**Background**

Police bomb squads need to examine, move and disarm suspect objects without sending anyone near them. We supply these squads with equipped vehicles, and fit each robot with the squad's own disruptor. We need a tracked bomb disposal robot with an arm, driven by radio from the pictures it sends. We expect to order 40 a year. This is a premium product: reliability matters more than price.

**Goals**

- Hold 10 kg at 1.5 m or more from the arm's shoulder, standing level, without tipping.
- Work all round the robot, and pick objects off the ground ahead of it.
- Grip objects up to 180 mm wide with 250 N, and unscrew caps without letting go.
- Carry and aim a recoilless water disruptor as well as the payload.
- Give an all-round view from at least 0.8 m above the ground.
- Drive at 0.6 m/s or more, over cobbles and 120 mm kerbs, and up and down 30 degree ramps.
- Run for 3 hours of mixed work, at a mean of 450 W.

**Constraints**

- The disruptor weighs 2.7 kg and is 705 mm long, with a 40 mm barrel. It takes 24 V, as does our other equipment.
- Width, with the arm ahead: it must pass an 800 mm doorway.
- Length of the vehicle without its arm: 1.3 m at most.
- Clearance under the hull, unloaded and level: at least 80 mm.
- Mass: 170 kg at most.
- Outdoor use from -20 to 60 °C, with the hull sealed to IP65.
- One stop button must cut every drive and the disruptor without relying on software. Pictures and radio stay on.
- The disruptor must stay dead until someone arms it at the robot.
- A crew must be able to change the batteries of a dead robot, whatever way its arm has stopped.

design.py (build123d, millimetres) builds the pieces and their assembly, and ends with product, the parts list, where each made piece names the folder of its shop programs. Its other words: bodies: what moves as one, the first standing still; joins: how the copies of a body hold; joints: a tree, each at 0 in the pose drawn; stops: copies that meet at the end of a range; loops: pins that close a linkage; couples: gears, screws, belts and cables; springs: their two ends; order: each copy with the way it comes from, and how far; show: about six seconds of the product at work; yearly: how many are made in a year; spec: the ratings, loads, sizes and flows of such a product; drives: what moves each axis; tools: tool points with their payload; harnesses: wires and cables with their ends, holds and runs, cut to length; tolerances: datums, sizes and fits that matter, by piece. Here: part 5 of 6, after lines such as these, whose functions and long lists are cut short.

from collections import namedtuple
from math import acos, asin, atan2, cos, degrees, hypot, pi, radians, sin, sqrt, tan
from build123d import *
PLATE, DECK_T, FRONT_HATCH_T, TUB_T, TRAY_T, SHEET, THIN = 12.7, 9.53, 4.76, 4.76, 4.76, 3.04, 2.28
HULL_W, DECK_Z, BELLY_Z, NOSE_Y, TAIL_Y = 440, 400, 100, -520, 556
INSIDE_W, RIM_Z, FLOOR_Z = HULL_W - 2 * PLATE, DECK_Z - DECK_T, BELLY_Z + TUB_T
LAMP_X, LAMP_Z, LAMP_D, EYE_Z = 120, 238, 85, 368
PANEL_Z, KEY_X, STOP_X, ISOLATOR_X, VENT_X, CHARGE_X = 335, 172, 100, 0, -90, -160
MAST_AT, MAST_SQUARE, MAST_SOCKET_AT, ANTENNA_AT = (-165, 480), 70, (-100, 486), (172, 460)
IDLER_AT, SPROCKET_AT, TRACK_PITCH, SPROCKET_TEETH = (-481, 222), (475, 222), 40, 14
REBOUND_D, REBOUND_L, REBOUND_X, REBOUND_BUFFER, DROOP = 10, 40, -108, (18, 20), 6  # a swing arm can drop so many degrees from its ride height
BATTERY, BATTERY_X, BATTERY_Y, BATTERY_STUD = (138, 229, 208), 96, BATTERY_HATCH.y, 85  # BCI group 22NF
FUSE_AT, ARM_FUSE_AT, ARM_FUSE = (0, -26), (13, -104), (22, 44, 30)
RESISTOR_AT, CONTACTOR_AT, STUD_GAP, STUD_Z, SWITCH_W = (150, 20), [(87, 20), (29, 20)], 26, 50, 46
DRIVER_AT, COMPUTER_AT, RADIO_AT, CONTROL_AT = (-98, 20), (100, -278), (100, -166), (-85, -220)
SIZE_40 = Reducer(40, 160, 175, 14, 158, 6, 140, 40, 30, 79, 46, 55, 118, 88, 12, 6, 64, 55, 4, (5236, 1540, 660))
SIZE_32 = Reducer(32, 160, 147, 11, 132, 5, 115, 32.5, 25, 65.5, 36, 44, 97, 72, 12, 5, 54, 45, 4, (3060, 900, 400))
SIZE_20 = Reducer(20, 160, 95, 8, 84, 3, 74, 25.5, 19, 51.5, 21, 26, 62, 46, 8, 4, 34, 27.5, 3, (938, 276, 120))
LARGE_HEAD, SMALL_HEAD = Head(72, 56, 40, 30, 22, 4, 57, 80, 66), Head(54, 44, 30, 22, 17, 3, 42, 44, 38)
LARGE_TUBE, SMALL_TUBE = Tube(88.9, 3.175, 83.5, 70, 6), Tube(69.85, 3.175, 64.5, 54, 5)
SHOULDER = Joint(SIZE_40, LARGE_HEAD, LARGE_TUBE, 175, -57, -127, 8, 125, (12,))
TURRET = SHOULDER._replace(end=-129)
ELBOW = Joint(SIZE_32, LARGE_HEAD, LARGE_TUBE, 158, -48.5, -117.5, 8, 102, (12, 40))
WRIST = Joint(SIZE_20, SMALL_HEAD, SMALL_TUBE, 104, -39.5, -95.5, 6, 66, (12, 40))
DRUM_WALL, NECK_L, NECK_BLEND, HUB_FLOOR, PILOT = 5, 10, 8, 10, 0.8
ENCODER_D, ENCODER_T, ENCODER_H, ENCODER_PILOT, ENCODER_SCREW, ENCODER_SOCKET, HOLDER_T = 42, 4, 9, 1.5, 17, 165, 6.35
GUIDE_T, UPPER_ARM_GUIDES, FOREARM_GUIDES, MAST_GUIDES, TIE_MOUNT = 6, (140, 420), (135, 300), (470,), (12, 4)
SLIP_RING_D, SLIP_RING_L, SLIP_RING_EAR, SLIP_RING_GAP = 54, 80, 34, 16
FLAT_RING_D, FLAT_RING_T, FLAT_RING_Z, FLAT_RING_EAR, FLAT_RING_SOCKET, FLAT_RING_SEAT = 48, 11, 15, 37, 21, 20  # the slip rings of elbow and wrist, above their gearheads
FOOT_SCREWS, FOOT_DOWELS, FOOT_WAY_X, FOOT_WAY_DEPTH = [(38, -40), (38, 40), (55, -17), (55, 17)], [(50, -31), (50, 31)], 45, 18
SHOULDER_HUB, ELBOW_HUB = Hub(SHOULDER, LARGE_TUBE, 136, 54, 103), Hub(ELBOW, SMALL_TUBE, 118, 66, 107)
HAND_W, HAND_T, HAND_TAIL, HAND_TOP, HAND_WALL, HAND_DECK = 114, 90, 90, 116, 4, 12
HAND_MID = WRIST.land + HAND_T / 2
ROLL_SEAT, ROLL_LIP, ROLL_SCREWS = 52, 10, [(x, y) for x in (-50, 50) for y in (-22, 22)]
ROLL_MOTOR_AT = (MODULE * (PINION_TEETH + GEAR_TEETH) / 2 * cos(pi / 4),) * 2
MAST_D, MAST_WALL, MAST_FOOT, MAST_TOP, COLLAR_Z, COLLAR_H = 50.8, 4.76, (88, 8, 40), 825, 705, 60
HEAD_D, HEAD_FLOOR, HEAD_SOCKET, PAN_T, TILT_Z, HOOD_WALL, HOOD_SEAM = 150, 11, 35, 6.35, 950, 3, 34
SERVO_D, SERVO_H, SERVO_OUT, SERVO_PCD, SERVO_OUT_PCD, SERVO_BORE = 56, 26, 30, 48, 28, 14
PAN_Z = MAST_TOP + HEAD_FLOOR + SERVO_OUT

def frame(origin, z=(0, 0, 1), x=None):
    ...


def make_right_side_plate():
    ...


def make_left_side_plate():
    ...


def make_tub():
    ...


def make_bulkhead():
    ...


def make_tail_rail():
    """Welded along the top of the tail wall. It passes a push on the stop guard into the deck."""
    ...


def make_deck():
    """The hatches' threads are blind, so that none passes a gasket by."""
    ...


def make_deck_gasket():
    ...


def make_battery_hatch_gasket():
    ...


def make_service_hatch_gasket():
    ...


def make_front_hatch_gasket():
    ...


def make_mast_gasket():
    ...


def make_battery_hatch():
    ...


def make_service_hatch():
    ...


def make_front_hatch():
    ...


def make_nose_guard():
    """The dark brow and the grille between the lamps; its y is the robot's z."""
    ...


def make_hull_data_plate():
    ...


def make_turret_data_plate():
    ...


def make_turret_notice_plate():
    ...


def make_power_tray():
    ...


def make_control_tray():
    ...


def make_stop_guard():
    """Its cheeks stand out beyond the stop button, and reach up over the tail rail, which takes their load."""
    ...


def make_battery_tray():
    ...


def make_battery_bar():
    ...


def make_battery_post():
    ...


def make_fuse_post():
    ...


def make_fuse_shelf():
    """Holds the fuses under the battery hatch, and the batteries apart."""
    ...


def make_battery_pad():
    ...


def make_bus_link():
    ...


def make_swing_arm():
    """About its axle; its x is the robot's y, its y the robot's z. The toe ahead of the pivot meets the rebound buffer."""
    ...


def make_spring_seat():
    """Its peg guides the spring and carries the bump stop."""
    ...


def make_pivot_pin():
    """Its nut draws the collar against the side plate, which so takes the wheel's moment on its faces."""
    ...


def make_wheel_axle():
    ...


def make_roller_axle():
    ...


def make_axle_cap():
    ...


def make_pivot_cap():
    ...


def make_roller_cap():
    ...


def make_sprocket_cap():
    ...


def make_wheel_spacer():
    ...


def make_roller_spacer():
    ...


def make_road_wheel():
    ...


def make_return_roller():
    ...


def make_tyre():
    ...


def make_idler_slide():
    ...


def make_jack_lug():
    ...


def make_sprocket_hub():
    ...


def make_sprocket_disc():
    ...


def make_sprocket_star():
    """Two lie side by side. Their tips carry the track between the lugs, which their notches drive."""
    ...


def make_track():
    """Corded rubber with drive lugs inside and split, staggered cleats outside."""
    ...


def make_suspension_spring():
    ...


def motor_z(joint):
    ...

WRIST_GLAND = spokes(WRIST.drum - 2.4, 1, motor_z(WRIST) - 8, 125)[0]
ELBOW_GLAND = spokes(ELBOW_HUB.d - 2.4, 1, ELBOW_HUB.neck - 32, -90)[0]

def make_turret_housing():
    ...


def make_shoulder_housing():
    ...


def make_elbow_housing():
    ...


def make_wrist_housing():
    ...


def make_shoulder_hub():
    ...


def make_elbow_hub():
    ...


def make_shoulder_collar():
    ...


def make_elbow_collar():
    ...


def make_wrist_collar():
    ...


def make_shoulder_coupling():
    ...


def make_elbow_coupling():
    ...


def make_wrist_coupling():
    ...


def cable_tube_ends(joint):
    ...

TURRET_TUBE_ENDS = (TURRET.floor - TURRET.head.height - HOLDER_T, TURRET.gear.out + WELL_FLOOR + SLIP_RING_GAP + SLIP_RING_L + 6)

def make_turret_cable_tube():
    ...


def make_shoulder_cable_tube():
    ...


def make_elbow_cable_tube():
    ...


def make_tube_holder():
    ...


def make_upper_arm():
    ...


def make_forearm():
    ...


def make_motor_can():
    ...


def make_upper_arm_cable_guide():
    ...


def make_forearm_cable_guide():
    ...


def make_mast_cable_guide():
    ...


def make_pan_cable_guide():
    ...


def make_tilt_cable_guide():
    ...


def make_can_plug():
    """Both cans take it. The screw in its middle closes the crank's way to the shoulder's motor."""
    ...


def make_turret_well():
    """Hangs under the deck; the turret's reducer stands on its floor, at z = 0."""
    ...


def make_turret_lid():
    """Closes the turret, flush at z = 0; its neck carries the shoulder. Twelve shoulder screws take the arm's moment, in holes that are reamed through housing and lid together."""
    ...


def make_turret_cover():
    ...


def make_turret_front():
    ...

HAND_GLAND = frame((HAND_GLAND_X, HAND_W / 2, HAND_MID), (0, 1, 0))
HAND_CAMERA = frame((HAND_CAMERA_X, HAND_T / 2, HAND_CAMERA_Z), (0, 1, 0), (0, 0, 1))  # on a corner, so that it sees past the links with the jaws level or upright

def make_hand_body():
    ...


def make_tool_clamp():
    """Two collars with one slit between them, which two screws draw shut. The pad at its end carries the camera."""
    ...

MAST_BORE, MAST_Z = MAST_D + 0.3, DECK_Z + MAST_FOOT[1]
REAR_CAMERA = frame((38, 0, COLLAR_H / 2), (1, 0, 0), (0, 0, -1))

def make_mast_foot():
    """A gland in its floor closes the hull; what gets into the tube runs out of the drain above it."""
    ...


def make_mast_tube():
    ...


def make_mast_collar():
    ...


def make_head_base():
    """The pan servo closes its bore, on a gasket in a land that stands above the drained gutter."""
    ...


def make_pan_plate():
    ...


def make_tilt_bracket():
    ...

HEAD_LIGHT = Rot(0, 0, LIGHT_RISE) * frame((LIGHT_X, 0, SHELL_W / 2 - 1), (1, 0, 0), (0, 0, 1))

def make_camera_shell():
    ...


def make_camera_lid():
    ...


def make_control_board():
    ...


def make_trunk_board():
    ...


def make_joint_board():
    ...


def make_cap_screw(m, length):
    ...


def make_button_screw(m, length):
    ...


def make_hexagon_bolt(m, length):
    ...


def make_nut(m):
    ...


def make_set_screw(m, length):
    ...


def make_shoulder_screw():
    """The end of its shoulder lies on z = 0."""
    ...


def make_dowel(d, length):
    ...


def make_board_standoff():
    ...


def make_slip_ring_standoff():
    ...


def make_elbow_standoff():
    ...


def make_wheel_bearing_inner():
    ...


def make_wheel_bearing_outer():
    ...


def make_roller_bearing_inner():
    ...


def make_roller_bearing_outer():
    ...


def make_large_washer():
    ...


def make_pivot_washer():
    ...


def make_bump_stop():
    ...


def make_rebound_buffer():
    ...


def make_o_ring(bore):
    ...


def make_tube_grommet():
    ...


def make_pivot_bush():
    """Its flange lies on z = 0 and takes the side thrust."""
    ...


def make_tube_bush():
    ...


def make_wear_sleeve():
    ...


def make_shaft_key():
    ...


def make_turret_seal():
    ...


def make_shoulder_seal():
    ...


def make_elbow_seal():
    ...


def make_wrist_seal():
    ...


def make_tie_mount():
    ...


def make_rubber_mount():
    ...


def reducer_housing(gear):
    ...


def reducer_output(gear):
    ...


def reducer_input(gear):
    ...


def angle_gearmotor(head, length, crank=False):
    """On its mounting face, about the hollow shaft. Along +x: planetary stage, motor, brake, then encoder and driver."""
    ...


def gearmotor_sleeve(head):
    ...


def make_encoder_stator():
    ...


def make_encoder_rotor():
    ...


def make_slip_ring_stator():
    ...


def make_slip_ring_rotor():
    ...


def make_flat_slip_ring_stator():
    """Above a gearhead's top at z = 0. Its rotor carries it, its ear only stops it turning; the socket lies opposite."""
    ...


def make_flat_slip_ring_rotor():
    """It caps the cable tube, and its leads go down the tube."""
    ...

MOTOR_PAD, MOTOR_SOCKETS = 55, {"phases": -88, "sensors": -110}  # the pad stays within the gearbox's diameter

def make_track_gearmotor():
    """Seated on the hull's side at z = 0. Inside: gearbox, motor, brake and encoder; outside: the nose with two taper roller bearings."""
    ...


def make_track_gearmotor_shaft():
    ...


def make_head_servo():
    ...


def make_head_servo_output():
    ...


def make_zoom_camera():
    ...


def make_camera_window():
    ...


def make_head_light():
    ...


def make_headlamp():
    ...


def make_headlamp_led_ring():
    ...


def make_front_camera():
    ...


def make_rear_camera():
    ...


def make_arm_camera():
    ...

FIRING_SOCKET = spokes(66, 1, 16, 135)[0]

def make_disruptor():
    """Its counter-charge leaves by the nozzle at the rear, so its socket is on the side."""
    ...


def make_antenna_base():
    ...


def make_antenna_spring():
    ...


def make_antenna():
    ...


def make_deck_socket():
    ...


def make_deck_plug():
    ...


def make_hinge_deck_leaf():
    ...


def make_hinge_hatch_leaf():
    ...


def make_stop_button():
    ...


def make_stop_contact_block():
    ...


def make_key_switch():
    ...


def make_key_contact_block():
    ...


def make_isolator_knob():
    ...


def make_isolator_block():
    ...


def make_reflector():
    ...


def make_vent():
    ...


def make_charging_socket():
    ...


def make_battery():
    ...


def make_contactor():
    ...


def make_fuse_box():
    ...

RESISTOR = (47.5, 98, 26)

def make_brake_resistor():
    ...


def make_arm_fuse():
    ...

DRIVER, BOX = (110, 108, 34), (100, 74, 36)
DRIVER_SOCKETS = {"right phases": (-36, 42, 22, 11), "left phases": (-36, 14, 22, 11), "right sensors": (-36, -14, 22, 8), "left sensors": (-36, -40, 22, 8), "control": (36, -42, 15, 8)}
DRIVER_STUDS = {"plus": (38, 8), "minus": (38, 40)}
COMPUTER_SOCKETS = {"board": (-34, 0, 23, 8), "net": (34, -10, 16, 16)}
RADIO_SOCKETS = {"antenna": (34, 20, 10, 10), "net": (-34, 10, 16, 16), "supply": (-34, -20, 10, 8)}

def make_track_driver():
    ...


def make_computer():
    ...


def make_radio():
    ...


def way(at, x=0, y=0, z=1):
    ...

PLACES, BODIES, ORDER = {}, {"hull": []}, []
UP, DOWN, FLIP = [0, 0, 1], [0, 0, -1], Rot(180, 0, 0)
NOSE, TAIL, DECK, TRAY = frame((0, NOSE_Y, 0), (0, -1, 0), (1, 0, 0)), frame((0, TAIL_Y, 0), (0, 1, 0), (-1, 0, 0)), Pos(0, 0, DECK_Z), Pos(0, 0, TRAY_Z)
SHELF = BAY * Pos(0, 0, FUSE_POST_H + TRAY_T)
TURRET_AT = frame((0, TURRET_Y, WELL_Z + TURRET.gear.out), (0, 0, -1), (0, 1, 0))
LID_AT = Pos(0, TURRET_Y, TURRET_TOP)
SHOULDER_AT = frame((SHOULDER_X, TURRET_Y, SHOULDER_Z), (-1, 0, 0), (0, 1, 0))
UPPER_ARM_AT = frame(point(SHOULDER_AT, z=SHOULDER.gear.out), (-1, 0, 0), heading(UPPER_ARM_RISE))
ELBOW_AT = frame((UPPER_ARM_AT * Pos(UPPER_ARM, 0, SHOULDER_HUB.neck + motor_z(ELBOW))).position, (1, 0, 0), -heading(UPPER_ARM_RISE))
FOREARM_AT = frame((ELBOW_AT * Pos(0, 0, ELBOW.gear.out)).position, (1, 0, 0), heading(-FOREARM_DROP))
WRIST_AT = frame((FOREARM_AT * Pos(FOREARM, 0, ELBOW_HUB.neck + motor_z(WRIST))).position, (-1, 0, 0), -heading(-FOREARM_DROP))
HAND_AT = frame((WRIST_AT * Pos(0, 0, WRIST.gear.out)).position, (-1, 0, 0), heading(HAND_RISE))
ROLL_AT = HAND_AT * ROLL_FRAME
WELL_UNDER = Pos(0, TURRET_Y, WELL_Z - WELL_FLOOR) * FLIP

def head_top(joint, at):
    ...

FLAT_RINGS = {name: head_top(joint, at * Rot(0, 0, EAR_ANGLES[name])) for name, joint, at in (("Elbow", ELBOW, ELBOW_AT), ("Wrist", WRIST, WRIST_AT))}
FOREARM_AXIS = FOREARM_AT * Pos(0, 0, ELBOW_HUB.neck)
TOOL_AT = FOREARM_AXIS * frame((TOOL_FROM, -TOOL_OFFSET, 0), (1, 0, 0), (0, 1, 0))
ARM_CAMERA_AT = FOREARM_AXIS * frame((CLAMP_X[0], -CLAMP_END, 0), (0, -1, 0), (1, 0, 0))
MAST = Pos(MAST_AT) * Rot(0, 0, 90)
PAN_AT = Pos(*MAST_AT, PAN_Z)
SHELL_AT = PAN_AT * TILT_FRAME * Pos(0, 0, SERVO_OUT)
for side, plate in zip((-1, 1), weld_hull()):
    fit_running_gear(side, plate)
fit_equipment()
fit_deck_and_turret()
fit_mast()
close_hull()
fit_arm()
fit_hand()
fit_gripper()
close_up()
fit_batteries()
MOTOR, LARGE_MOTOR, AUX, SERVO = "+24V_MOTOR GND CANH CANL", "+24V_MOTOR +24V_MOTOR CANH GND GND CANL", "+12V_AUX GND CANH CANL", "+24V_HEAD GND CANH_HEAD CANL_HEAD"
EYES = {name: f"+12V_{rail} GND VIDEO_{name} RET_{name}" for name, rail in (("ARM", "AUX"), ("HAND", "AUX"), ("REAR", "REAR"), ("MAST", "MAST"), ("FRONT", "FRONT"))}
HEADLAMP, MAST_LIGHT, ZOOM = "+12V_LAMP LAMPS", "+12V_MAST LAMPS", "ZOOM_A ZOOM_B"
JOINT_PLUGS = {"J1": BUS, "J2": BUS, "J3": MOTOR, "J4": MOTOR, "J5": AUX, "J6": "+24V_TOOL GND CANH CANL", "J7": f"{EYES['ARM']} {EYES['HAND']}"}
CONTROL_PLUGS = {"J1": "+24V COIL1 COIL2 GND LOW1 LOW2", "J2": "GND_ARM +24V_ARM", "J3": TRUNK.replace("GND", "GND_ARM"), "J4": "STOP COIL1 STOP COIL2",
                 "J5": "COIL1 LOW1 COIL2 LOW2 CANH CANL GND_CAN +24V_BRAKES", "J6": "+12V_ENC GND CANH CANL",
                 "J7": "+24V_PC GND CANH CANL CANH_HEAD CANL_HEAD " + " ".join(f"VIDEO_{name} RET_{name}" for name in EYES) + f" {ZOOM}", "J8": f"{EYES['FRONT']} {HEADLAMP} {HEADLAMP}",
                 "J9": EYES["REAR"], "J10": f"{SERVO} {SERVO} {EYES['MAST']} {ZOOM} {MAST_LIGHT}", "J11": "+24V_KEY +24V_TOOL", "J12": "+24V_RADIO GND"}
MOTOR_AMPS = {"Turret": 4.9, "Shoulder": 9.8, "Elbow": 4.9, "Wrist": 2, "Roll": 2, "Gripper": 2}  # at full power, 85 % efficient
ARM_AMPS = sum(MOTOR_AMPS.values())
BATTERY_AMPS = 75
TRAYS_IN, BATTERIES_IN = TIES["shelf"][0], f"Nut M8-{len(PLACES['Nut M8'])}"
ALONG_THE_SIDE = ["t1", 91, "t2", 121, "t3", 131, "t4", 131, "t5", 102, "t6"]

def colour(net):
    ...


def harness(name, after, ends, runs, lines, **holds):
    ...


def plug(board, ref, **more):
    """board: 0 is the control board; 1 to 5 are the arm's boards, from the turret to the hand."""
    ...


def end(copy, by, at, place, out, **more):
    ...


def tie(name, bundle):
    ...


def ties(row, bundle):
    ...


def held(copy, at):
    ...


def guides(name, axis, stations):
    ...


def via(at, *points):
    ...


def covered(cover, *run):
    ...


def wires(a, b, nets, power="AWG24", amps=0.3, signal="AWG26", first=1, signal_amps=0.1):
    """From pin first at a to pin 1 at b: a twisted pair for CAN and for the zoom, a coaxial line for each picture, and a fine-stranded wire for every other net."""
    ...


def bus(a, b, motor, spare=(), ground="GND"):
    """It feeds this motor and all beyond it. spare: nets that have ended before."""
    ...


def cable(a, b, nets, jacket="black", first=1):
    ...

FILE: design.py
def wire_power():
    here, top, stud, pole = Location(), FLOOR_Z + THIN + BATTERY[2] + 5, DRIVER[2] + 4, STUD_GAP / 2
    driver, fuses = TRAY * Pos(DRIVER_AT), SHELF * Pos(FUSE_AT)
    battery = lambda side, s, out: end(f"Battery-{(side + 3) // 2}", "ring M8", here, (side * BATTERY_X, BATTERY_Y + s * BATTERY_STUD, top), (0, out, 0), row=UP, after=BATTERIES_IN)
    isolator = lambda side: end("Isolator block-1", "ferrule", TAIL, (ISOLATOR_X - 13 * side, PANEL_Z, -56), DOWN)
    contactor = lambda k, x, y, out: end(f"Contactor-{k}", "ring M6", TRAY * Pos(CONTACTOR_AT[k - 1]), (x, y, STUD_Z), out, row=UP)
    fuse_stud = lambda x, out, above=0: end("Fuse box-1", "ring M6", fuses, (x, 0, STUD_Z + above), out, row=UP)
    fuse_way = lambda x: end("Fuse box-1", "ferrule", fuses, (x, -SWITCH_W / 2, 20), (0, -1, 0))
    driver_stud = lambda name, out, above=0: end("Track driver-1", "ring M6", driver, (*DRIVER_STUDS[name], stud + above), out, row=UP)
    driver_way = lambda y, **more: end("Track driver-1", "ferrule", driver, (DRIVER[0] / 2, y, 22), (1, 0, 0), **more)
    for name, net, a, b, run in (
            ("Battery plus", "+24V", battery(1, -1, 1), fuse_stud(pole, (1, 0, 0)), [100]),
            ("Main feed", "+24V", fuse_stud(-pole, (0, -1, 0)), contactor(1, pole, pole, (0, 1, 0)), [91, "feed", 250, [10, 130, 275], [65, 100, 210]]),
            ("Driver plus", "+24V", contactor(2, -pole, pole, (-1, 0, 0)), driver_stud("plus", (1, 0, 0)), [59]),
            ("Battery minus", "GND", battery(-1, -1, -1), driver_stud("minus", (0, 1, 0)), [240, [-92, 150, 312], [-70, 120, 220]]),
            ("Right series link", "MID", battery(-1, 1, 1), isolator(-1), [150]), ("Left series link", "MID", battery(1, 1, 1), isolator(1), [150])):
        holds = {hold: tie(hold, 7.6) for hold in run if isinstance(hold, str)}
        harness(name, TRAYS_IN, {"a": a, "b": b}, [["a", *run, "b"]], [[net, "a.1", "b.1", f"16 mm2 silicone {colour(net)}", BATTERY_AMPS]], **holds)
    socket = lambda name, by: end("Track driver-1", by, driver, (*DRIVER_SOCKETS[name][:2], stud), UP, row=[1, 0, 0], keyed="marked sleeve")
    for k, (hand, s) in enumerate((("right", -1), ("left", 1)), 1):
        holds = {**ties(f"{hand} leads", 11), **({"t4": tie("bulkhead", 11)} if s > 0 else {})}
        last, ends = list(holds)[-1], {}
        for name, by in (("phases", "MR60"), ("sensors", "Micro-Fit 2x4")):
            ends[name] = socket(f"{hand} {name}", by)
            ends[f"motor {name}"] = end(f"Track gearmotor-{k}", by, Pos(s * (HULL_W / 2 + MOTOR_SOCKETS[name]), *SPROCKET_AT), (0, 0, MOTOR_PAD), UP, row=[0, 1, 0])
        trunk = ["t1", 121, "t2", 121, "t3"] + [270, [175, -10, 310], "t4"] * (s > 0)
        drops = [(155, [-165, 55, 255]), (200, [-170, 10, 255])] if s < 0 else [(320, [-105, 0, 295]), (310, [-105, -45, 295])]
        harness(f"{hand.title()} track", TRAYS_IN, ends,
                [["motor phases", 185, [s * 155, 455, 312], [s * 188, 400, 290], "t1"], ["motor sensors", 215, [s * 135, 452, 325], [s * 184, 405, 297], "t1"],
                 covered("braid", *trunk), [last, *drops[0], "phases"], [last, *drops[1], "sensors"]],
                [[net, f"motor phases.{pin}", f"phases.{pin}", f"2.5 mm2 silicone {shade}", 20] for pin, (net, shade) in enumerate((("U", "yellow"), ("V", "green"), ("W", "blue")), 1)]
                + [{"kind": "8x0.14 screened cable", "d": 5.5, "from": "motor sensors", "to": "sensors",
                    "cores": [[net, str(pin), str(pin), colour(net), 0.5] for pin, net in enumerate("+5V GND CLOCK+ CLOCK- DATA+ DATA- BRAKE+ BRAKE-".split(), 1)]}], **holds)
    coil = lambda k: end(f"Contactor-{k + 1}", "lead", TRAY * Pos(CONTACTOR_AT[k]), (0, -SWITCH_W / 2, 28), (0, -1, 0))
    harness("Board feed", TRAYS_IN, {"board": plug(0, "J1"), "fuse": fuse_way(-17), "ground": driver_way(-40), "k1": coil(0), "k2": coil(1)},
            [covered("braid", "board", 185, [-65, -110, 185], [-35, -55, 140], "t"), ["t", 110, [20, -40, 138], [0, -25, 145], [-24, -15, 140], "branch", 245, [-26, 100, 160], "shelf", 85, "fuse"],
             ["t", 120, [65, -42, 148], "k1"], ["t", 75, [27, -38, 148], "k2"], ["t", 95, [18, -40, 142], [5, -22, 150], "ground"]],
            [[net, f"board.{pin}", far, *((f"AWG18 PTFE {colour(net)}", 4.5) if pin % 3 == 1 else (f"AWG20 PTFE {colour(net)}", 0.25))]
             for pin, (net, far) in enumerate(zip(CONTROL_PLUGS["J1"].split(), "fuse.1 k1.1 k2.1 ground.1 k1.2 k2.2".split()), 1)],
            t=tie("tray", 5), branch=tie("branch", 2), shelf=tie("shelf", 2))
    harness("Charging", TRAYS_IN, {"socket": end("Charging socket-1", "solder", TAIL, (CHARGE_X, PANEL_Z, -16), DOWN), "fuse": fuse_way(-7), "ground": driver_way(22)},
            [covered("twisted", "socket", 115, "t1", 141, "t2", 141, "t3", 141, "t4", 120, "t5", 230, [165, -45, 180], "t6", 150, [15, -60, 150], [-10, -35, 150], "t7"),
             ["t7", 60, "ground"], ["t7", 255, [-8, 100, 160], "t8", 80, "fuse"]],
            [["CHARGE", "socket.1", "fuse.1", "2.5 mm2 silicone red", 20], ["GND", "socket.2", "ground.1", "2.5 mm2 silicone black", 20]], **ties("charging", 7))
    harness("Brake resistor", TRAYS_IN,
            {"a": end("Brake resistor-1", "lead", TRAY * Pos(RESISTOR_AT), (0, RESISTOR[1] / 2, RESISTOR[2] / 2), (0, 1, 0)), "b": driver_way(45, row=[0, 1, 0], pitch=7.62)},
            [["a", 100, "t", 120, "b"]], [[net, f"a.{pin}", f"b.{pin}", "2.5 mm2 silicone white", 10] for pin, net in enumerate(("LINK", "CHOPPER"), 1)], t=tie("resistor", 7))
    holder = lambda s: end("Arm fuse-1", "ferrule", SHELF * Pos(ARM_FUSE_AT), (0, s * 14, ARM_FUSE[2]), UP)
    heavy = lambda net, a, b: [net, a, b, f"AWG12 silicone {colour(net)}", ARM_AMPS]
    harness("Arm fuse", TRAYS_IN, {"a": fuse_stud(pole, (0, -1, 0), 1), "b": holder(1)}, [["a", 68, [13, 220, 326], "b"]], [heavy("+24V", "a.1", "b.1")])
    harness("Arm supply", TRAYS_IN, {"a": holder(-1), "b": contactor(1, pole, -pole, (1, 0, 0))}, [["a", 290, [25, 155, 322], [90, 90, 255], [132, 20, 200], "b"]], [heavy("+24V", "a.1", "b.1")])
    harness("Arm feed", TRAYS_IN, {"a": plug(0, "J2"), "pole": contactor(2, -pole, -pole, (0, -1, 0)), "ground": driver_stud("minus", (-1, 0, 0), 1)},
            [covered("ties", "a", 115, [-40, -140, 205], "y"), ["y", 105, "pole"], ["y", 225, [-60, 10, 225], [-100, 52, 200], "ground"]],
            [heavy("GND_ARM>GND", "a.1", "ground.1"), heavy("+24V_ARM", "a.2", "pole.1")], y={"at": [-25, -85, 215], "along": [0, 1, 0]})
    harness("Driver control", TRAYS_IN, {"a": plug(0, "J5"), "b": socket("control", "JST PHD 2x5")}, [covered("braid", "a", 195, [-63, -85, 212], "b")], wires("a", "b", CONTROL_PLUGS["J5"], "AWG22", 1, "AWG24"))
    port = lambda copy, at, sockets, name, by: end(copy, by, TRAY * Pos(at), (*sockets[name][:2], BOX[2] + 4), UP, row=[1, 0, 0])
    harness("Computer", TRAYS_IN, {"a": plug(0, "J7"), "b": port("Computer-1", COMPUTER_AT, COMPUTER_SOCKETS, "board", "JST PHD 2x9")}, [covered("braid", "a", 170, [12, -274, 210], "b")], wires("a", "b", CONTROL_PLUGS["J7"], amps=0.5))
    harness("Radio supply", TRAYS_IN, {"a": plug(0, "J12"), "b": port("Radio-1", RADIO_AT, RADIO_SOCKETS, "supply", "Micro-Fit 2x1")},
            [covered("twisted", "a", 80, [-30, -230, 160], "t", 105, [48, -193, 190], "b")], wires("a", "b", CONTROL_PLUGS["J12"]), t=tie("radio", 2))
    harness("Network", TRAYS_IN, {"a": port("Computer-1", COMPUTER_AT, COMPUTER_SOCKETS, "net", "RJ45"), "b": port("Radio-1", RADIO_AT, RADIO_SOCKETS, "net", "RJ45")},
            [["a", 235, [100, -222, 262], "b"]], [{"kind": "Cat6", "d": 5, "from": "a", "to": "b"}])
    harness("Aerial", TRAYS_IN, {"a": port("Radio-1", RADIO_AT, RADIO_SOCKETS, "antenna", "SMA"), "b": end("Antenna base-1", "SMA", DECK * Pos(ANTENNA_AT), (0, 0, -12), DOWN, after="Antenna base-1")},
            [["a", 145, [150, -170, 215], [195, -160, 205], *ALONG_THE_SIDE, 135, "b"]], [{"kind": "coax RG316", "d": 2.5, "from": "a", "to": "b"}],
            **ties("left signals", 2.5))


def wire_nose_and_mast():
    stem = lambda copy, x, z: end(copy, "M8 4", NOSE, (x, z, -16), DOWN, keyed="marked sleeve")
    harness("Nose", TRAYS_IN, {"board": plug(0, "J8"), "eye": stem("Front camera-1", 0, EYE_Z), "right": stem("Headlamp-1", -LAMP_X, LAMP_Z), "left": stem("Headlamp-2", LAMP_X, LAMP_Z)},
            [covered("braid", "board", 210, [-65, -325, 175], [-12, -390, 120], "t1", 64, "chin", 68, "t2"), covered("twisted", "t2", 235, [0, -440, 320], "eye"),
             *(covered("twisted", "t2", 235, [s * 20, -480, 250], [s * 95, -430, 245], lamp) for s, lamp in ((-1, "right"), (1, "left")))],
            wires("board", "eye", EYES["FRONT"]) + wires("board", "right", HEADLAMP, amps=0.5, first=5) + wires("board", "left", HEADLAMP, amps=0.5, first=7),
            t1=tie("floor", 4), chin=tie("chin", 4), t2=tie("nose", 4))
    thin, video, tilt = dict(power="AWG28", signal="AWG28", amps=0.3), EYES["REAR"], TILT_Z - PAN_Z
    # The deck parts from the hull at this pair, the deck socket and the antenna (behind the battery hatch), and at J3 and J6 (ahead of the service hatch).
    pair = lambda s, mate, **more: {"by": "Micro-Fit 2x8", "at": [-196, 418, 335], "out": [0, s * 0.6, s * 0.8], "row": [0, 0.8, -0.6], "mates": mate, **more}
    harness("Tail", TRAYS_IN,
            {"j4": plug(0, "J4"), "j9": plug(0, "J9"), "j10": plug(0, "J10"), "j11": plug(0, "J11"), "stop": end("Stop contact block-1", "ferrule", TAIL, (STOP_X, PANEL_Z, -47), DOWN, row=[1, 0, 0], pitch=6),
             "key": end("Key contact block-1", "ferrule", TAIL, (KEY_X, PANEL_Z, -45), DOWN, row=[1, 0, 0], pitch=6),
             "socket": end("Deck socket-1", "M8 4", DECK * Pos(MAST_SOCKET_AT), (0, 0, -14), DOWN, exit=[-0.8, -0.6, 0], after="Deck socket-1"), "mast": pair(-1, "Mast.hull")},
            [covered("ties", "j4", 140, [-150, -185, 195], "t1"), covered("ties", "j9", 180, [-155, -210, 200], "t1"), covered("ties", "j10", 210, [-160, -235, 205], "t1"),
             covered("twisted", "j11", 165, [-152, -200, 198], "t1"), covered("braid", *ALONG_THE_SIDE), covered("twisted", "t6", 150, [-182, 425, 325], "key"),
             covered("twisted", "t6", 200, [-180, 418, 325], [-115, 450, 340], "stop"), covered("twisted", "t6", 170, [-168, 428, 350], "socket"), ["t6", 60, "mast"]],
            wires("j4", "stop", CONTROL_PLUGS["J4"], signal="AWG22", signal_amps=1.3) + wires("j11", "key", CONTROL_PLUGS["J11"], amps=0.8) + wires("j9", "socket", video) + wires("j10", "mast", CONTROL_PLUGS["J10"], **thin),
            **ties("right signals", 7))
    loop = via(PAN_AT, (42, 14, 22), (40, 34, 42), (44, 52, 30), (54, 42, 12), (67, 16, 20))  # slack for the tilt; from it the bundle rises along the bracket's slot
    # The shrink sleeve is lined with adhesive, which closes the gaps between the wires where the gland grips them.
    harness("Mast", "Mast tube-1",
            {"hull": pair(1, "Tail.mast", fitted_in_place=True), "pan": end("Head servo-1", "M5 4", PAN_AT, (0, 11, -SERVO_OUT), DOWN, after="Head servo-1"),
             "tilt": end("Head servo-2", "M5 4", PAN_AT, (45, 0, tilt - SERVO_D / 2), DOWN, after="Head servo-2"), "zoom": end("Zoom camera-1", "JST GH 6", SHELL_AT, (-5, 19, 40), (0, 1, 0), after="Zoom camera-1"),
             "light": end("Head light-1", "JST SH 2", SHELL_AT * HEAD_LIGHT, (0, 0, 0), DOWN, after="Head light-1")},
            [covered("shrink", "hull", 110, "gland", 57, "g1"), ["g1", 352, "pan"], ["g1", 408, "g2", 36, "plate"],
             ["plate", 31, "tilt"], ["plate", 235, *loop, *via(PAN_AT, (69, 0, tilt - 32), (67, 0, tilt - 6), (54, 0, tilt + 3)), "g3", 37, *via(SHELL_AT, (0, 10, 16)), "shell"],
             ["shell", 66, *via(SHELL_AT, (-2, 50, 25)), "zoom"], ["shell", 78, *via(SHELL_AT, (8, 48, 20), (16, 34, 30), (26, 33, 27)), "light"]],
            wires("hull", "pan", SERVO, **thin) + wires("hull", "tilt", SERVO, first=5, **thin) + wires("hull", "zoom", f"{EYES['MAST']} {ZOOM}", first=9, **thin) + wires("hull", "light", MAST_LIGHT, first=15, **thin),
            gland=held("Cable gland-1", MAST * Pos(0, 0, MAST_Z + 6)), g2=held("Pan cable guide-1", PAN_AT * Pos(0, 0, PAN_T / 2)), g3=held("Tilt cable guide-1", SHELL_AT * Pos(0, 0, GUIDE_T / 2)),
            plate=tie("pan", 4.1), shell=tie("camera", 3.3), **guides("Mast", MAST, MAST_GUIDES))
    harness("Rear camera", "Deck plug-1",
            {"a": end("Deck socket-1", "M12 4", DECK * Pos(MAST_SOCKET_AT), (0, 0, 90), UP, drawn="Deck plug-1"), "b": end("Rear camera-1", "lead", MAST * Pos(0, 0, COLLAR_Z) * REAR_CAMERA, (18, 0, 17), (1, 0, 0))},
            [["a", 385, *via(Pos(MAST_AT), (55, -15, 545), (10, -42, 562), (-40, -15, 568), (-32, 35, 595), (-4, 55, 660)), "b"]], cable("a", "b", video))


def through(joint, at, *arch):
    """From a joint's board over its encoder and down the cable tube. arch: points measured from the tube's mouth."""
    low, high = cable_tube_ends(joint)
    return via(at * Pos(0, 0, low), *arch, (0, 0, 2), (0, 0, high - low))

def wire_arm():
    """Turret, elbow and wrist have slip rings. Only the shoulder twists its bus, which is laid as the arm stands: 78.5 degrees one way and 126.5 the other."""
    threaded, spare = {"fitted_in_place": True}, ("+24V_TOOL", "VIDEO_ARM", "RET_ARM")
    encoder = lambda k, at, **more: end(f"Encoder stator-{k}", "JST GH 4", side := at * Rot(0, 0, ENCODER_SOCKET), (ENCODER_D / 2, 0, 2.3), (1, 0, 0), row=way(side, 0, 1, 0), **more)
    stator = lambda k, name, **more: end(f"Flat slip ring stator-{k}", "Micro-Fit 2x7", FLAT_RINGS[name], (-FLAT_RING_SOCKET, 0, FLAT_RING_Z + FLAT_RING_T / 2), (-1, 0, 0), row=way(FLAT_RINGS[name], 0, 1, 0), **more)
    rotor = lambda k, name: end(f"Flat slip ring rotor-{k}", "lead", FLAT_RINGS[name], (0, 0, FLAT_RING_SEAT), DOWN)
    harness("Slip ring", "@deck", {"a": plug(0, "J3"), "b": end("Slip ring stator-1", "lead", WELL_UNDER, (0, -SLIP_RING_D / 2, 45), (0, -1, 0))},
            [covered("braid", "a", 245, [-35, -150, 215], [-10, -130, 280], "b")], bus("a", "b", "Turret", ground="GND_ARM"))
    harness("Turret encoder", "Encoder stator-1", {"a": plug(0, "J6", after="@deck"), "b": encoder(1, WELL_UNDER)},
            [covered("twisted", "a", 250, [-110, -175, 240], [-105, -235, 320], "t", 47, "b")], wires("a", "b", CONTROL_PLUGS["J6"], "AWG26"), t=tie("well", 3))
    low, high = TURRET_TUBE_ENDS
    harness("Turret bus", "Slip ring rotor-1", {"a": plug(1, "J2", **threaded), "b": end("Slip ring rotor-1", "lead", TURRET_AT, (15, 0, high - 3), (1, 0, 0))},
            [covered("ties", "a", 465, *via(TURRET_AT, (-15, -50, low - 2), (-5, -17, low - 14), (0, 0, low + 2), (0, 0, high + 8), (20, 0, high + 34), (44, 0, high + 14)), "b")], bus("a", "b", "Turret"))
    harness("Shoulder bus", "Trunk board-2", {"a": plug(1, "J1", after="Can plug-1"), "b": plug(2, "J1", **threaded)},
            [covered("ties", "a", 420, *via(TURRET_AT, (26, -45, low - 2), (36, 0, low - 5), (18, 36, low - 5)), *via(LID_AT, (FOOT_WAY_X, 0, 2), (FOOT_WAY_X + 10, 0, 20)),
              *via(SHOULDER_AT, (0, 77.5, SHOULDER.floor - 4), (15, 62, -100), (42, 0, -112), (24, -48, -108)), "b")], bus("a", "b", "Shoulder"))
    for k, (name, joint, at) in enumerate((("Turret", TURRET, TURRET_AT), ("Shoulder", SHOULDER, SHOULDER_AT), ("Elbow", ELBOW, ELBOW_AT)), 1):
        top, nets = joint.floor - joint.head.height, MOTOR if joint is ELBOW else LARGE_MOTOR
        harness(f"{name} motor", plug(k, "J3")["board"], {"a": plug(k, "J3"), "b": end(f"{name} gearmotor-1", "lead", at, (0, -joint.head.width / 2, top + 4), (0, -1, 0))},
                [["a", *([45, *via(at, (-9, -42, top - 10))] if joint is ELBOW else [15]), "b"]], wires("a", "b", nets, "AWG18", MOTOR_AMPS[name] / nets.count("GND")))
        if k > 1:
            harness(f"{name} encoder", f"Encoder stator-{k}", {"a": plug(k, "J5"), "b": encoder(k, head_top(joint, at))},
                    [["a", 95, *via(at, (-20, -36, top - 8), (-42, -22, top - 6)), "b"]], wires("a", "b", AUX, "AWG26"))
    upper, beside = UPPER_ARM_AT * frame((0, 0, SHOULDER_HUB.neck), (1, 0, 0)), motor_z(ELBOW) - (LARGE_HEAD.motor_d + LARGE_TUBE.bore) / 4
    harness("Upper arm", "Upper arm-1", {"a": plug(2, "J4", **threaded), "b": plug(3, "J1", after="@elbow drive", **threaded)},
            [["a", 415, *through(SHOULDER, SHOULDER_AT, (19, -30, -18), (8, -12, -20)), *via(UPPER_ARM_AT, (35, 0, 52)), "g1"],
             covered("ties", "g1", 282, "g2", 345, *via(ELBOW_AT, (215, 0, beside), (80, 0, beside), (42, -38, beside - 4)), "b")], bus("a", "b", "Elbow"), **guides("Upper arm", upper, UPPER_ARM_GUIDES))
    harness("Elbow bus", "Joint board-2", {"a": plug(3, "J2"), "b": stator(1, "Elbow")}, [["a", 65, *via(ELBOW_AT, (-12, -55, -104)), "b"]], bus("a", "b", "Wrist"))
    harness("Elbow slip ring", "Joint board-2", {"a": rotor(1, "Elbow"), "b": plug(4, "J1", **threaded)},
            [covered("ties", "a", 260, *via(FOREARM_AT, (0, 0, HUB_FLOOR), (2, 0, 45), (-16, 9, 70), (-36, 17, 55)), "b")], bus("a", "b", "Wrist"))
    harness("Wrist slip ring", "Joint board-3", {"a": rotor(2, "Wrist"), "b": plug(5, "J1", **threaded)},
            [covered("ties", "a", 245, *via(HAND_AT, (0, 0, HUB_FLOOR), (-6, 4, 45), (-35, 12, 68)), "b")], bus("a", "b", "Roll", spare))
    beside = lambda angle, *stations: via(WRIST_AT * Pos(0, 0, motor_z(WRIST)) * Rot(angle, 0, 0), *((x, 0, -(SMALL_HEAD.motor_d + SMALL_TUBE.bore) / 4) for x in stations))
    harness("Forearm", "Forearm-1",
            {"a": plug(4, "J2", keyed="marked sleeve"), "j3": plug(4, "J3"), "j5": plug(4, "J5"), "j6": plug(4, "J6"), "b": stator(2, "Wrist", after="Flat slip ring stator-2", **threaded),
             "motor": end("Wrist gearmotor-1", "spring", WRIST_AT, (10, -SMALL_HEAD.width / 2, motor_z(WRIST) - 8), (0, -1, 0), row=way(WRIST_AT, 1, 0, 0), pitch=2.5, after="@wrist drive"),
             "encoder": encoder(4, head_top(WRIST, WRIST_AT) * Rot(0, 0, 180), after="Encoder stator-4", **threaded),
             "tool": end("Disruptor-1", "M8 4", TOOL_AT * FIRING_SOCKET, (0, 0, 0), UP, exit=way(TOOL_AT), after="Cable gland-3", **threaded)},
            [covered("ties", "a", 205, *via(FOREARM_AT, (-20, -18, 68), (60, -6, 68)), "g1"), covered("ties", "j3", 180, *via(FOREARM_AT, (-8, -20, 56), (60, -6, 60)), "g1"),
             ["j5", 175, *via(FOREARM_AT, (0, -12, 52), (60, -4, 62)), "g1"], ["j6", 175, *via(FOREARM_AT, (-4, 11, 52), (60, 6, 66)), "g1"], ["g1", 166, "g2"],
             ["g2", 270, *beside(-90, 175, 48), *via(WRIST_AT, (26, -35, motor_z(WRIST) - 6)), "motor"],
             covered("ties", "g2", 325, *beside(45, 175, 48), *via(WRIST_AT, (24, 30, -72), (8, 39, -79)), "b"),
             covered("twisted", "g2", 245, *beside(10, 175, 60), "encoder"), ["g2", 310, *beside(90, 175, 48), *via(WRIST_AT, (-5, 26, motor_z(WRIST) - 7)), "gland"],
             ["gland", 520, *via(WRIST_AT, (-75, 80, -64), (-125, 45, -66), (-135, -15, -68), (-90, -68, -70), (0, -72, -73)), "c2", 180, "c1", 185, *via(FOREARM_AXIS, (165, -100, 42)), "tool"]],
            bus("a", "b", "Roll", spare) + wires("j3", "motor", MOTOR, "AWG18", MOTOR_AMPS["Wrist"]) + wires("j5", "encoder", AUX, "AWG26") + cable("j6", "tool", JOINT_PLUGS["J6"]),
            gland=held("Cable gland-3", WRIST_AT * WRIST_GLAND * Pos(0, 0, 6)), c1=tie("Tool clamp-1", 5), c2=tie("Tool clamp-2", 5), **guides("Forearm", FOREARM_AXIS * frame((0, 0, 0), (1, 0, 0)), FOREARM_GUIDES))
    harness("Arm camera", "Cable gland-3", {"a": plug(4, "J7", **threaded), "b": end("Arm camera-1", "lead", ARM_CAMERA_AT, (24, 0, 50), (-1, 0, 0))},
            [["a", 240, *via(FOREARM_AT, (-8, 26, 62), (18, 12, 72), (18, -12, 45)), "gland", 345, *via(FOREARM_AXIS, (12, -100, -42), (45, -108, -48), (110, -105, -42), (165, -118, -38), (190, -175, -12)), "b"]],
            cable("a", "b", EYES["ARM"], "grey"), gland=held("Cable gland-2", FOREARM_AT * ELBOW_GLAND * Pos(0, 0, 6)))
    deck = ROLL_AT * Pos(0, 0, -ROLL_SEAT - HAND_DECK)
    for name, ref, lead, run in (("Roll", "J3", (*ROLL_MOTOR_AT, -100), [100, *via(HAND_AT, (-42, -2, 72))]), ("Gripper", "J4", (-11, 0, -88), [80, *via(HAND_AT, (-32, -20, 58))])):
        harness(f"{name} motor", "Hand camera-1", {"a": plug(5, ref), "b": end(f"{name} motor-1", "lead", deck, lead, DOWN)}, [["a", *run, "b"]], wires("a", "b", MOTOR, "AWG18", MOTOR_AMPS[name]))
    harness("Hand camera", "Hand camera-1", {"a": plug(5, "J7", **threaded), "b": end("Hand camera-1", "lead", ROLL_AT * HAND_CAMERA, (-8, 15, 10), (0, 1, 0))},
            [["a", 110, *via(HAND_AT, (-34, 22, 47), (0, 25, 51)), "gland", 250, *via(HAND_AT, (32, 120, HAND_MID), (84, 140, HAND_MID + 25), (130, 110, HAND_MID + 50)), "b"]],
            cable("a", "b", EYES["HAND"], first=5), gland=held("Cable gland-4", HAND_AT * HAND_GLAND * Pos(0, 0, 6)))


wire_power()
wire_nose_and_mast()
wire_arm()

def copies(name, piece):
    return [at * piece for at in PLACES[name]]


if __name__ == "__main__":
    assembly = Compound(children=[
        *copies("Tub", make_tub()),  # Tub
        *copies("Right side plate", make_right_side_plate()),  # Right side plate
        *copies("Bulkhead", make_bulkhead()),  # Bulkhead
        *copies("Tail rail", make_tail_rail()),  # Tail rail
        *copies("Left side plate", make_left_side_plate()),  # Left side plate
        *copies("Pivot pin", make_pivot_pin()),  # Pivot pin
        *copies("Washer M20", make_pivot_washer()),  # Washer M20
        *copies("Nut M20", make_nut(20)),  # Nut M20
        *copies("Dowel 10x40", make_dowel(REBOUND_D, REBOUND_L)),  # Dowel 10x40
        *copies("Rebound buffer", make_rebound_buffer()),  # Rebound buffer
        *copies("Track gearmotor", make_track_gearmotor()),  # Track gearmotor
        *copies("Track gearmotor shaft", make_track_gearmotor_shaft()),  # Track gearmotor shaft
        *copies("Cap screw M8x20", make_cap_screw(8, 20)),  # Cap screw M8x20
        *copies("Shaft key", make_shaft_key()),  # Shaft key
        *copies("Sprocket hub", make_sprocket_hub()),  # Sprocket hub
        *copies("Sprocket star", make_sprocket_star()),  # Sprocket star
        *copies("Sprocket disc", make_sprocket_disc()),  # Sprocket disc
        *copies("Cap screw M6x50", make_cap_screw(6, 50)),  # Cap screw M6x50
        *copies("Sprocket cap", make_sprocket_cap()),  # Sprocket cap
        *copies("Button screw M10x25", make_button_screw(10, 25)),  # Button screw M10x25
        *copies("Swing arm", make_swing_arm()),  # Swing arm
        *copies("Pivot bush", make_pivot_bush()),  # Pivot bush
        *copies("Wheel axle", make_wheel_axle()),  # Wheel axle
        *copies("Pivot cap", make_pivot_cap()),  # Pivot cap
        *copies("Button screw M8x16", make_button_screw(8, 16)),  # Button screw M8x16
        *copies("Suspension spring", make_suspension_spring()),  # Suspension spring
        *copies("Spring seat", make_spring_seat()),  # Spring seat
        *copies("Bump stop", make_bump_stop()),  # Bump stop
        *copies("Jack lug", make_jack_lug()),  # Jack lug
        *copies("Cap screw M6x25", make_cap_screw(6, 25)),  # Cap screw M6x25
        *copies("Roller axle", make_roller_axle()),  # Roller axle
        *copies("Road wheel", make_road_wheel()),  # Road wheel
        *copies("Tyre", make_tyre()),  # Tyre
        *copies("Wheel bearing inner", make_wheel_bearing_inner()),  # Wheel bearing inner
        *copies("Wheel bearing outer", make_wheel_bearing_outer()),  # Wheel bearing outer
        *copies("Wheel spacer", make_wheel_spacer()),  # Wheel spacer
        *copies("Axle cap", make_axle_cap()),  # Axle cap
        *copies("Idler slide", make_idler_slide()),  # Idler slide
        *copies("Large washer", make_large_washer()),  # Large washer
        *copies("Cap screw M8x35", make_cap_screw(8, 35)),  # Cap screw M8x35
        *copies("Nut M8", make_nut(8)),  # Nut M8
        *copies("Hexagon bolt M8x80", make_hexagon_bolt(8, 80)),  # Hexagon bolt M8x80
        *copies("Return roller", make_return_roller()),  # Return roller
        *copies("Roller bearing inner", make_roller_bearing_inner()),  # Roller bearing inner
        *copies("Roller bearing outer", make_roller_bearing_outer()),  # Roller bearing outer
        *copies("Roller spacer", make_roller_spacer()),  # Roller spacer
        *copies("Roller cap", make_roller_cap()),  # Roller cap
        *copies("Button screw M6x12", make_button_screw(6, 12)),  # Button screw M6x12
        *copies("Track", make_track()),  # Track
        *copies("Tie mount", make_tie_mount()),  # Tie mount
        *copies("Headlamp", make_headlamp()),  # Headlamp
        *copies("Headlamp LED ring", make_headlamp_led_ring()),  # Headlamp LED ring
        *copies("Nut M16", make_nut(16)),  # Nut M16
        *copies("Front camera", make_front_camera()),  # Front camera
        *copies("Vent", make_vent()),  # Vent
        *copies("Charging socket", make_charging_socket()),  # Charging socket
        *copies("Nose guard", make_nose_guard()),  # Nose guard
        *copies("Button screw M4x10", make_button_screw(4, 10)),  # Button screw M4x10
        *copies("Stop guard", make_stop_guard()),  # Stop guard
        *copies("Button screw M5x10", make_button_screw(5, 10)),  # Button screw M5x10
        *copies("Stop button", make_stop_button()),  # Stop button
        *copies("Stop contact block", make_stop_contact_block()),  # Stop contact block
        *copies("Key switch", make_key_switch()),  # Key switch
        *copies("Key contact block", make_key_contact_block()),  # Key contact block
        *copies("Isolator knob", make_isolator_knob()),  # Isolator knob
        *copies("Isolator block", make_isolator_block()),  # Isolator block
        *copies("Rubber mount", make_rubber_mount()),  # Rubber mount
        *copies("Sealing screw M6x10", make_button_screw(6, 10)),  # Sealing screw M6x10
        *copies("Power tray", make_power_tray()),  # Power tray
        *copies("Fuse box", make_fuse_box()),  # Fuse box
        *copies("Cap screw M4x8", make_cap_screw(4, 8)),  # Cap screw M4x8
        *copies("Contactor", make_contactor()),  # Contactor
        *copies("Brake resistor", make_brake_resistor()),  # Brake resistor
        *copies("Arm fuse", make_arm_fuse()),  # Arm fuse
        *copies("Track driver", make_track_driver()),  # Track driver
        *copies("Bus link", make_bus_link()),  # Bus link
        *copies("Nut M6", make_nut(6)),  # Nut M6
        *copies("Button screw M6x10", make_button_screw(6, 10)),  # Button screw M6x10
        *copies("Control tray", make_control_tray()),  # Control tray
        *copies("Computer", make_computer()),  # Computer
        *copies("Radio", make_radio()),  # Radio
        *copies("Board standoff", make_board_standoff()),  # Board standoff
        *copies("Control board", make_control_board()),  # Control board
        *copies("Cap screw M3x6", make_cap_screw(3, 6)),  # Cap screw M3x6
        *copies("Battery tray", make_battery_tray()),  # Battery tray
        *copies("Battery post", make_battery_post()),  # Battery post
        *copies("Fuse post", make_fuse_post()),  # Fuse post
        *copies("Fuse shelf", make_fuse_shelf()),  # Fuse shelf
        *copies("Sealing screw M6x16", make_button_screw(6, 16)),  # Sealing screw M6x16
        *copies("Battery", make_battery()),  # Battery
        *copies("Battery pad", make_battery_pad()),  # Battery pad
        *copies("Battery bar", make_battery_bar()),  # Battery bar
        *copies("Deck", make_deck()),  # Deck
        *copies("Turret well", make_turret_well()),  # Turret well
        *copies("Sealing screw M8x20", make_button_screw(8, 20)),  # Sealing screw M8x20
        *copies("Turret seal", make_turret_seal()),  # Turret seal
        *copies("Tube bush", make_tube_bush()),  # Tube bush
        *copies("Turret housing", make_turret_housing()),  # Turret housing
        *copies("Wear sleeve", make_wear_sleeve()),  # Wear sleeve
        *copies("Turret gearmotor", angle_gearmotor(LARGE_HEAD, 125)),  # Turret gearmotor
        *copies("Turret gearmotor sleeve", gearmotor_sleeve(LARGE_HEAD)),  # Turret gearmotor sleeve
        *copies("Cap screw M4x45", make_cap_screw(4, 45)),  # Cap screw M4x45
        *copies("Reducer 40 housing", reducer_housing(SIZE_40)),  # Reducer 40 housing
        *copies("Reducer 40 output", reducer_output(SIZE_40)),  # Reducer 40 output
        *copies("Reducer 40 input", reducer_input(SIZE_40)),  # Reducer 40 input
        *copies("Shoulder coupling", make_shoulder_coupling()),  # Shoulder coupling
        *copies("Trunk board", make_trunk_board()),  # Trunk board
        *copies("Tube holder", make_tube_holder()),  # Tube holder
        *copies("Turret cable tube", make_turret_cable_tube()),  # Turret cable tube
        *copies("Tube grommet", make_tube_grommet()),  # Tube grommet
        *copies("Cap screw M6x20", make_cap_screw(6, 20)),  # Cap screw M6x20
        *copies("Cap screw M3x12", make_cap_screw(3, 12)),  # Cap screw M3x12
        *copies("Encoder stator", make_encoder_stator()),  # Encoder stator
        *copies("Encoder rotor", make_encoder_rotor()),  # Encoder rotor
        *copies("Cap screw M3x10", make_cap_screw(3, 10)),  # Cap screw M3x10
        *copies("Set screw", make_set_screw(3, 5)),  # Set screw
        *copies("Slip ring standoff", make_slip_ring_standoff()),  # Slip ring standoff
        *copies("Slip ring stator", make_slip_ring_stator()),  # Slip ring stator
        *copies("Slip ring rotor", make_slip_ring_rotor()),  # Slip ring rotor
        *copies("Deck gasket", make_deck_gasket()),  # Deck gasket
        *copies("Button screw M5x20", make_button_screw(5, 20)),  # Button screw M5x20
        *copies("Cap screw M5x20", make_cap_screw(5, 20)),  # Cap screw M5x20
        *copies("Sealing screw M6x20", make_button_screw(6, 20)),  # Sealing screw M6x20
        *copies("Motor can", make_motor_can()),  # Motor can
        *copies("Can plug", make_can_plug()),  # Can plug
        *copies("Sealing screw M10x16", make_button_screw(10, 16)),  # Sealing screw M10x16
        *copies("O-ring 81x1.5", make_o_ring(81)),  # O-ring 81x1.5
        *copies("Mast gasket", make_mast_gasket()),  # Mast gasket
        *copies("Mast foot", make_mast_foot()),  # Mast foot
        *copies("Cap screw M6x16", make_cap_screw(6, 16)),  # Cap screw M6x16
        *copies("Mast tube", make_mast_tube()),  # Mast tube
        *copies("Mast cable guide", make_mast_cable_guide()),  # Mast cable guide
        *copies("Mast collar", make_mast_collar()),  # Mast collar
        *copies("Head base", make_head_base()),  # Head base
        *copies("Head servo", make_head_servo()),  # Head servo
        *copies("Head servo output", make_head_servo_output()),  # Head servo output
        *copies("Cap screw M3x30", make_cap_screw(3, 30)),  # Cap screw M3x30
        *copies("Rear camera", make_rear_camera()),  # Rear camera
        *copies("Pan plate", make_pan_plate()),  # Pan plate
        *copies("Pan cable guide", make_pan_cable_guide()),  # Pan cable guide
        *copies("Tilt bracket", make_tilt_bracket()),  # Tilt bracket
        *copies("Button screw M4x12", make_button_screw(4, 12)),  # Button screw M4x12
        *copies("Camera shell", make_camera_shell()),  # Camera shell
        *copies("Tilt cable guide", make_tilt_cable_guide()),  # Tilt cable guide
        *copies("Camera window", make_camera_window()),  # Camera window
        *copies("Head light", make_head_light()),  # Head light
        *copies("Zoom camera", make_zoom_camera()),  # Zoom camera
        *copies("Camera lid", make_camera_lid()),  # Camera lid
        *copies("Button screw M3x8", make_button_screw(3, 8)),  # Button screw M3x8
        *copies("Antenna", make_antenna()),  # Antenna
        *copies("Antenna spring", make_antenna_spring()),  # Antenna spring
        *copies("Antenna base", make_antenna_base()),  # Antenna base
        *copies("Deck socket", make_deck_socket()),  # Deck socket
        *copies("Deck plug", make_deck_plug()),  # Deck plug
        *copies("Battery hatch gasket", make_battery_hatch_gasket()),  # Battery hatch gasket
        *copies("Battery hatch", make_battery_hatch()),  # Battery hatch
        *copies("Service hatch gasket", make_service_hatch_gasket()),  # Service hatch gasket
        *copies("Service hatch", make_service_hatch()),  # Service hatch
        *copies("Button screw M4x8", make_button_screw(4, 8)),  # Button screw M4x8
        *copies("Front hatch gasket", make_front_hatch_gasket()),  # Front hatch gasket
        *copies("Front hatch", make_front_hatch()),  # Front hatch
        *copies("Hinge deck leaf", make_hinge_deck_leaf()),  # Hinge deck leaf
        *copies("Hinge hatch leaf", make_hinge_hatch_leaf()),  # Hinge hatch leaf
        *copies("Button screw M4x6", make_button_screw(4, 6)),  # Button screw M4x6
        *copies("Reflector", make_reflector()),  # Reflector
        *copies("Hull data plate", make_hull_data_plate()),  # Hull data plate
        *copies("Shoulder housing", make_shoulder_housing()),  # Shoulder housing
        *copies("Dowel 6x16", make_dowel(6, 16)),  # Dowel 6x16
        *copies("Turret lid", make_turret_lid()),  # Turret lid
        *copies("Cap screw M8x30", make_cap_screw(8, 30)),  # Cap screw M8x30
        *copies("Shoulder screw", make_shoulder_screw()),  # Shoulder screw
        *copies("Turret cover", make_turret_cover()),  # Turret cover
        *copies("Turret front", make_turret_front()),  # Turret front
        *copies("Turret data plate", make_turret_data_plate()),  # Turret data plate
        *copies("Turret notice plate", make_turret_notice_plate()),  # Turret notice plate
        *copies("Shoulder gearmotor", angle_gearmotor(LARGE_HEAD, 180, True)),  # Shoulder gearmotor
        *copies("Shoulder gearmotor sleeve", gearmotor_sleeve(LARGE_HEAD)),  # Shoulder gearmotor sleeve
        *copies("Shoulder collar", make_shoulder_collar()),  # Shoulder collar
        *copies("Set screw M4x12", make_set_screw(4, 12)),  # Set screw M4x12
        *copies("Shoulder seal", make_shoulder_seal()),  # Shoulder seal
        *copies("Shoulder hub", make_shoulder_hub()),  # Shoulder hub
        *copies("Cap screw M6x18", make_cap_screw(6, 18)),  # Cap screw M6x18
        *copies("Shoulder cable tube", make_shoulder_cable_tube()),  # Shoulder cable tube
        *copies("Upper arm", make_upper_arm()),  # Upper arm
        *copies("Upper arm cable guide", make_upper_arm_cable_guide()),  # Upper arm cable guide
        *copies("Elbow housing", make_elbow_housing()),  # Elbow housing
        *copies("Elbow gearmotor", angle_gearmotor(LARGE_HEAD, 125)),  # Elbow gearmotor
        *copies("Elbow gearmotor sleeve", gearmotor_sleeve(LARGE_HEAD)),  # Elbow gearmotor sleeve
        *copies("Reducer 32 housing", reducer_housing(SIZE_32)),  # Reducer 32 housing
        *copies("Reducer 32 output", reducer_output(SIZE_32)),  # Reducer 32 output
        *copies("Reducer 32 input", reducer_input(SIZE_32)),  # Reducer 32 input
        *copies("Elbow coupling", make_elbow_coupling()),  # Elbow coupling
        *copies("Joint board", make_joint_board()),  # Joint board
        *copies("Elbow collar", make_elbow_collar()),  # Elbow collar
        *copies("Elbow seal", make_elbow_seal()),  # Elbow seal
        *copies("Elbow hub", make_elbow_hub()),  # Elbow hub
        *copies("Cap screw M5x16", make_cap_screw(5, 16)),  # Cap screw M5x16
        *copies("Elbow cable tube", make_elbow_cable_tube()),  # Elbow cable tube
        *copies("Elbow standoff", make_elbow_standoff()),  # Elbow standoff
        *copies("Flat slip ring stator", make_flat_slip_ring_stator()),  # Flat slip ring stator
        *copies("Flat slip ring rotor", make_flat_slip_ring_rotor()),  # Flat slip ring rotor
        *copies("Forearm", make_forearm()),  # Forearm
        *copies("Forearm cable guide", make_forearm_cable_guide()),  # Forearm cable guide
        *copies("Button screw M5x8", make_button_screw(5, 8)),  # Button screw M5x8
        *copies("Tool clamp", make_tool_clamp()),  # Tool clamp
        *copies("Disruptor", make_disruptor()),  # Disruptor
        *copies("Cap screw M6x30", make_cap_screw(6, 30)),  # Cap screw M6x30
        *copies("Arm camera", make_arm_camera()),  # Arm camera
        *copies("Arm camera LED ring", make_headlamp_led_ring()),  # Arm camera LED ring
        *copies("Cap screw M4x10", make_cap_screw(4, 10)),  # Cap screw M4x10
        *copies("Wrist housing", make_wrist_housing()),  # Wrist housing
        *copies("Wrist gearmotor", angle_gearmotor(SMALL_HEAD, 122)),  # Wrist gearmotor
        *copies("Wrist gearmotor sleeve", gearmotor_sleeve(SMALL_HEAD)),  # Wrist gearmotor sleeve
        *copies("Cap screw M3x35", make_cap_screw(3, 35)),  # Cap screw M3x35
        *copies("Reducer 20 housing", reducer_housing(SIZE_20)),  # Reducer 20 housing
        *copies("Reducer 20 output", reducer_output(SIZE_20)),  # Reducer 20 output
        *copies("Reducer 20 input", reducer_input(SIZE_20)),  # Reducer 20 input
        *copies("Wrist coupling", make_wrist_coupling()),  # Wrist coupling
        *copies("Cap screw M3x8", make_cap_screw(3, 8)),  # Cap screw M3x8
        *copies("Wrist collar", make_wrist_collar()),  # Wrist collar
        *copies("Wrist seal", make_wrist_seal()),  # Wrist seal
        *copies("Hand body", make_hand_body()),  # Hand body
        *copies("Cap screw M4x16", make_cap_screw(4, 16)),  # Cap screw M4x16
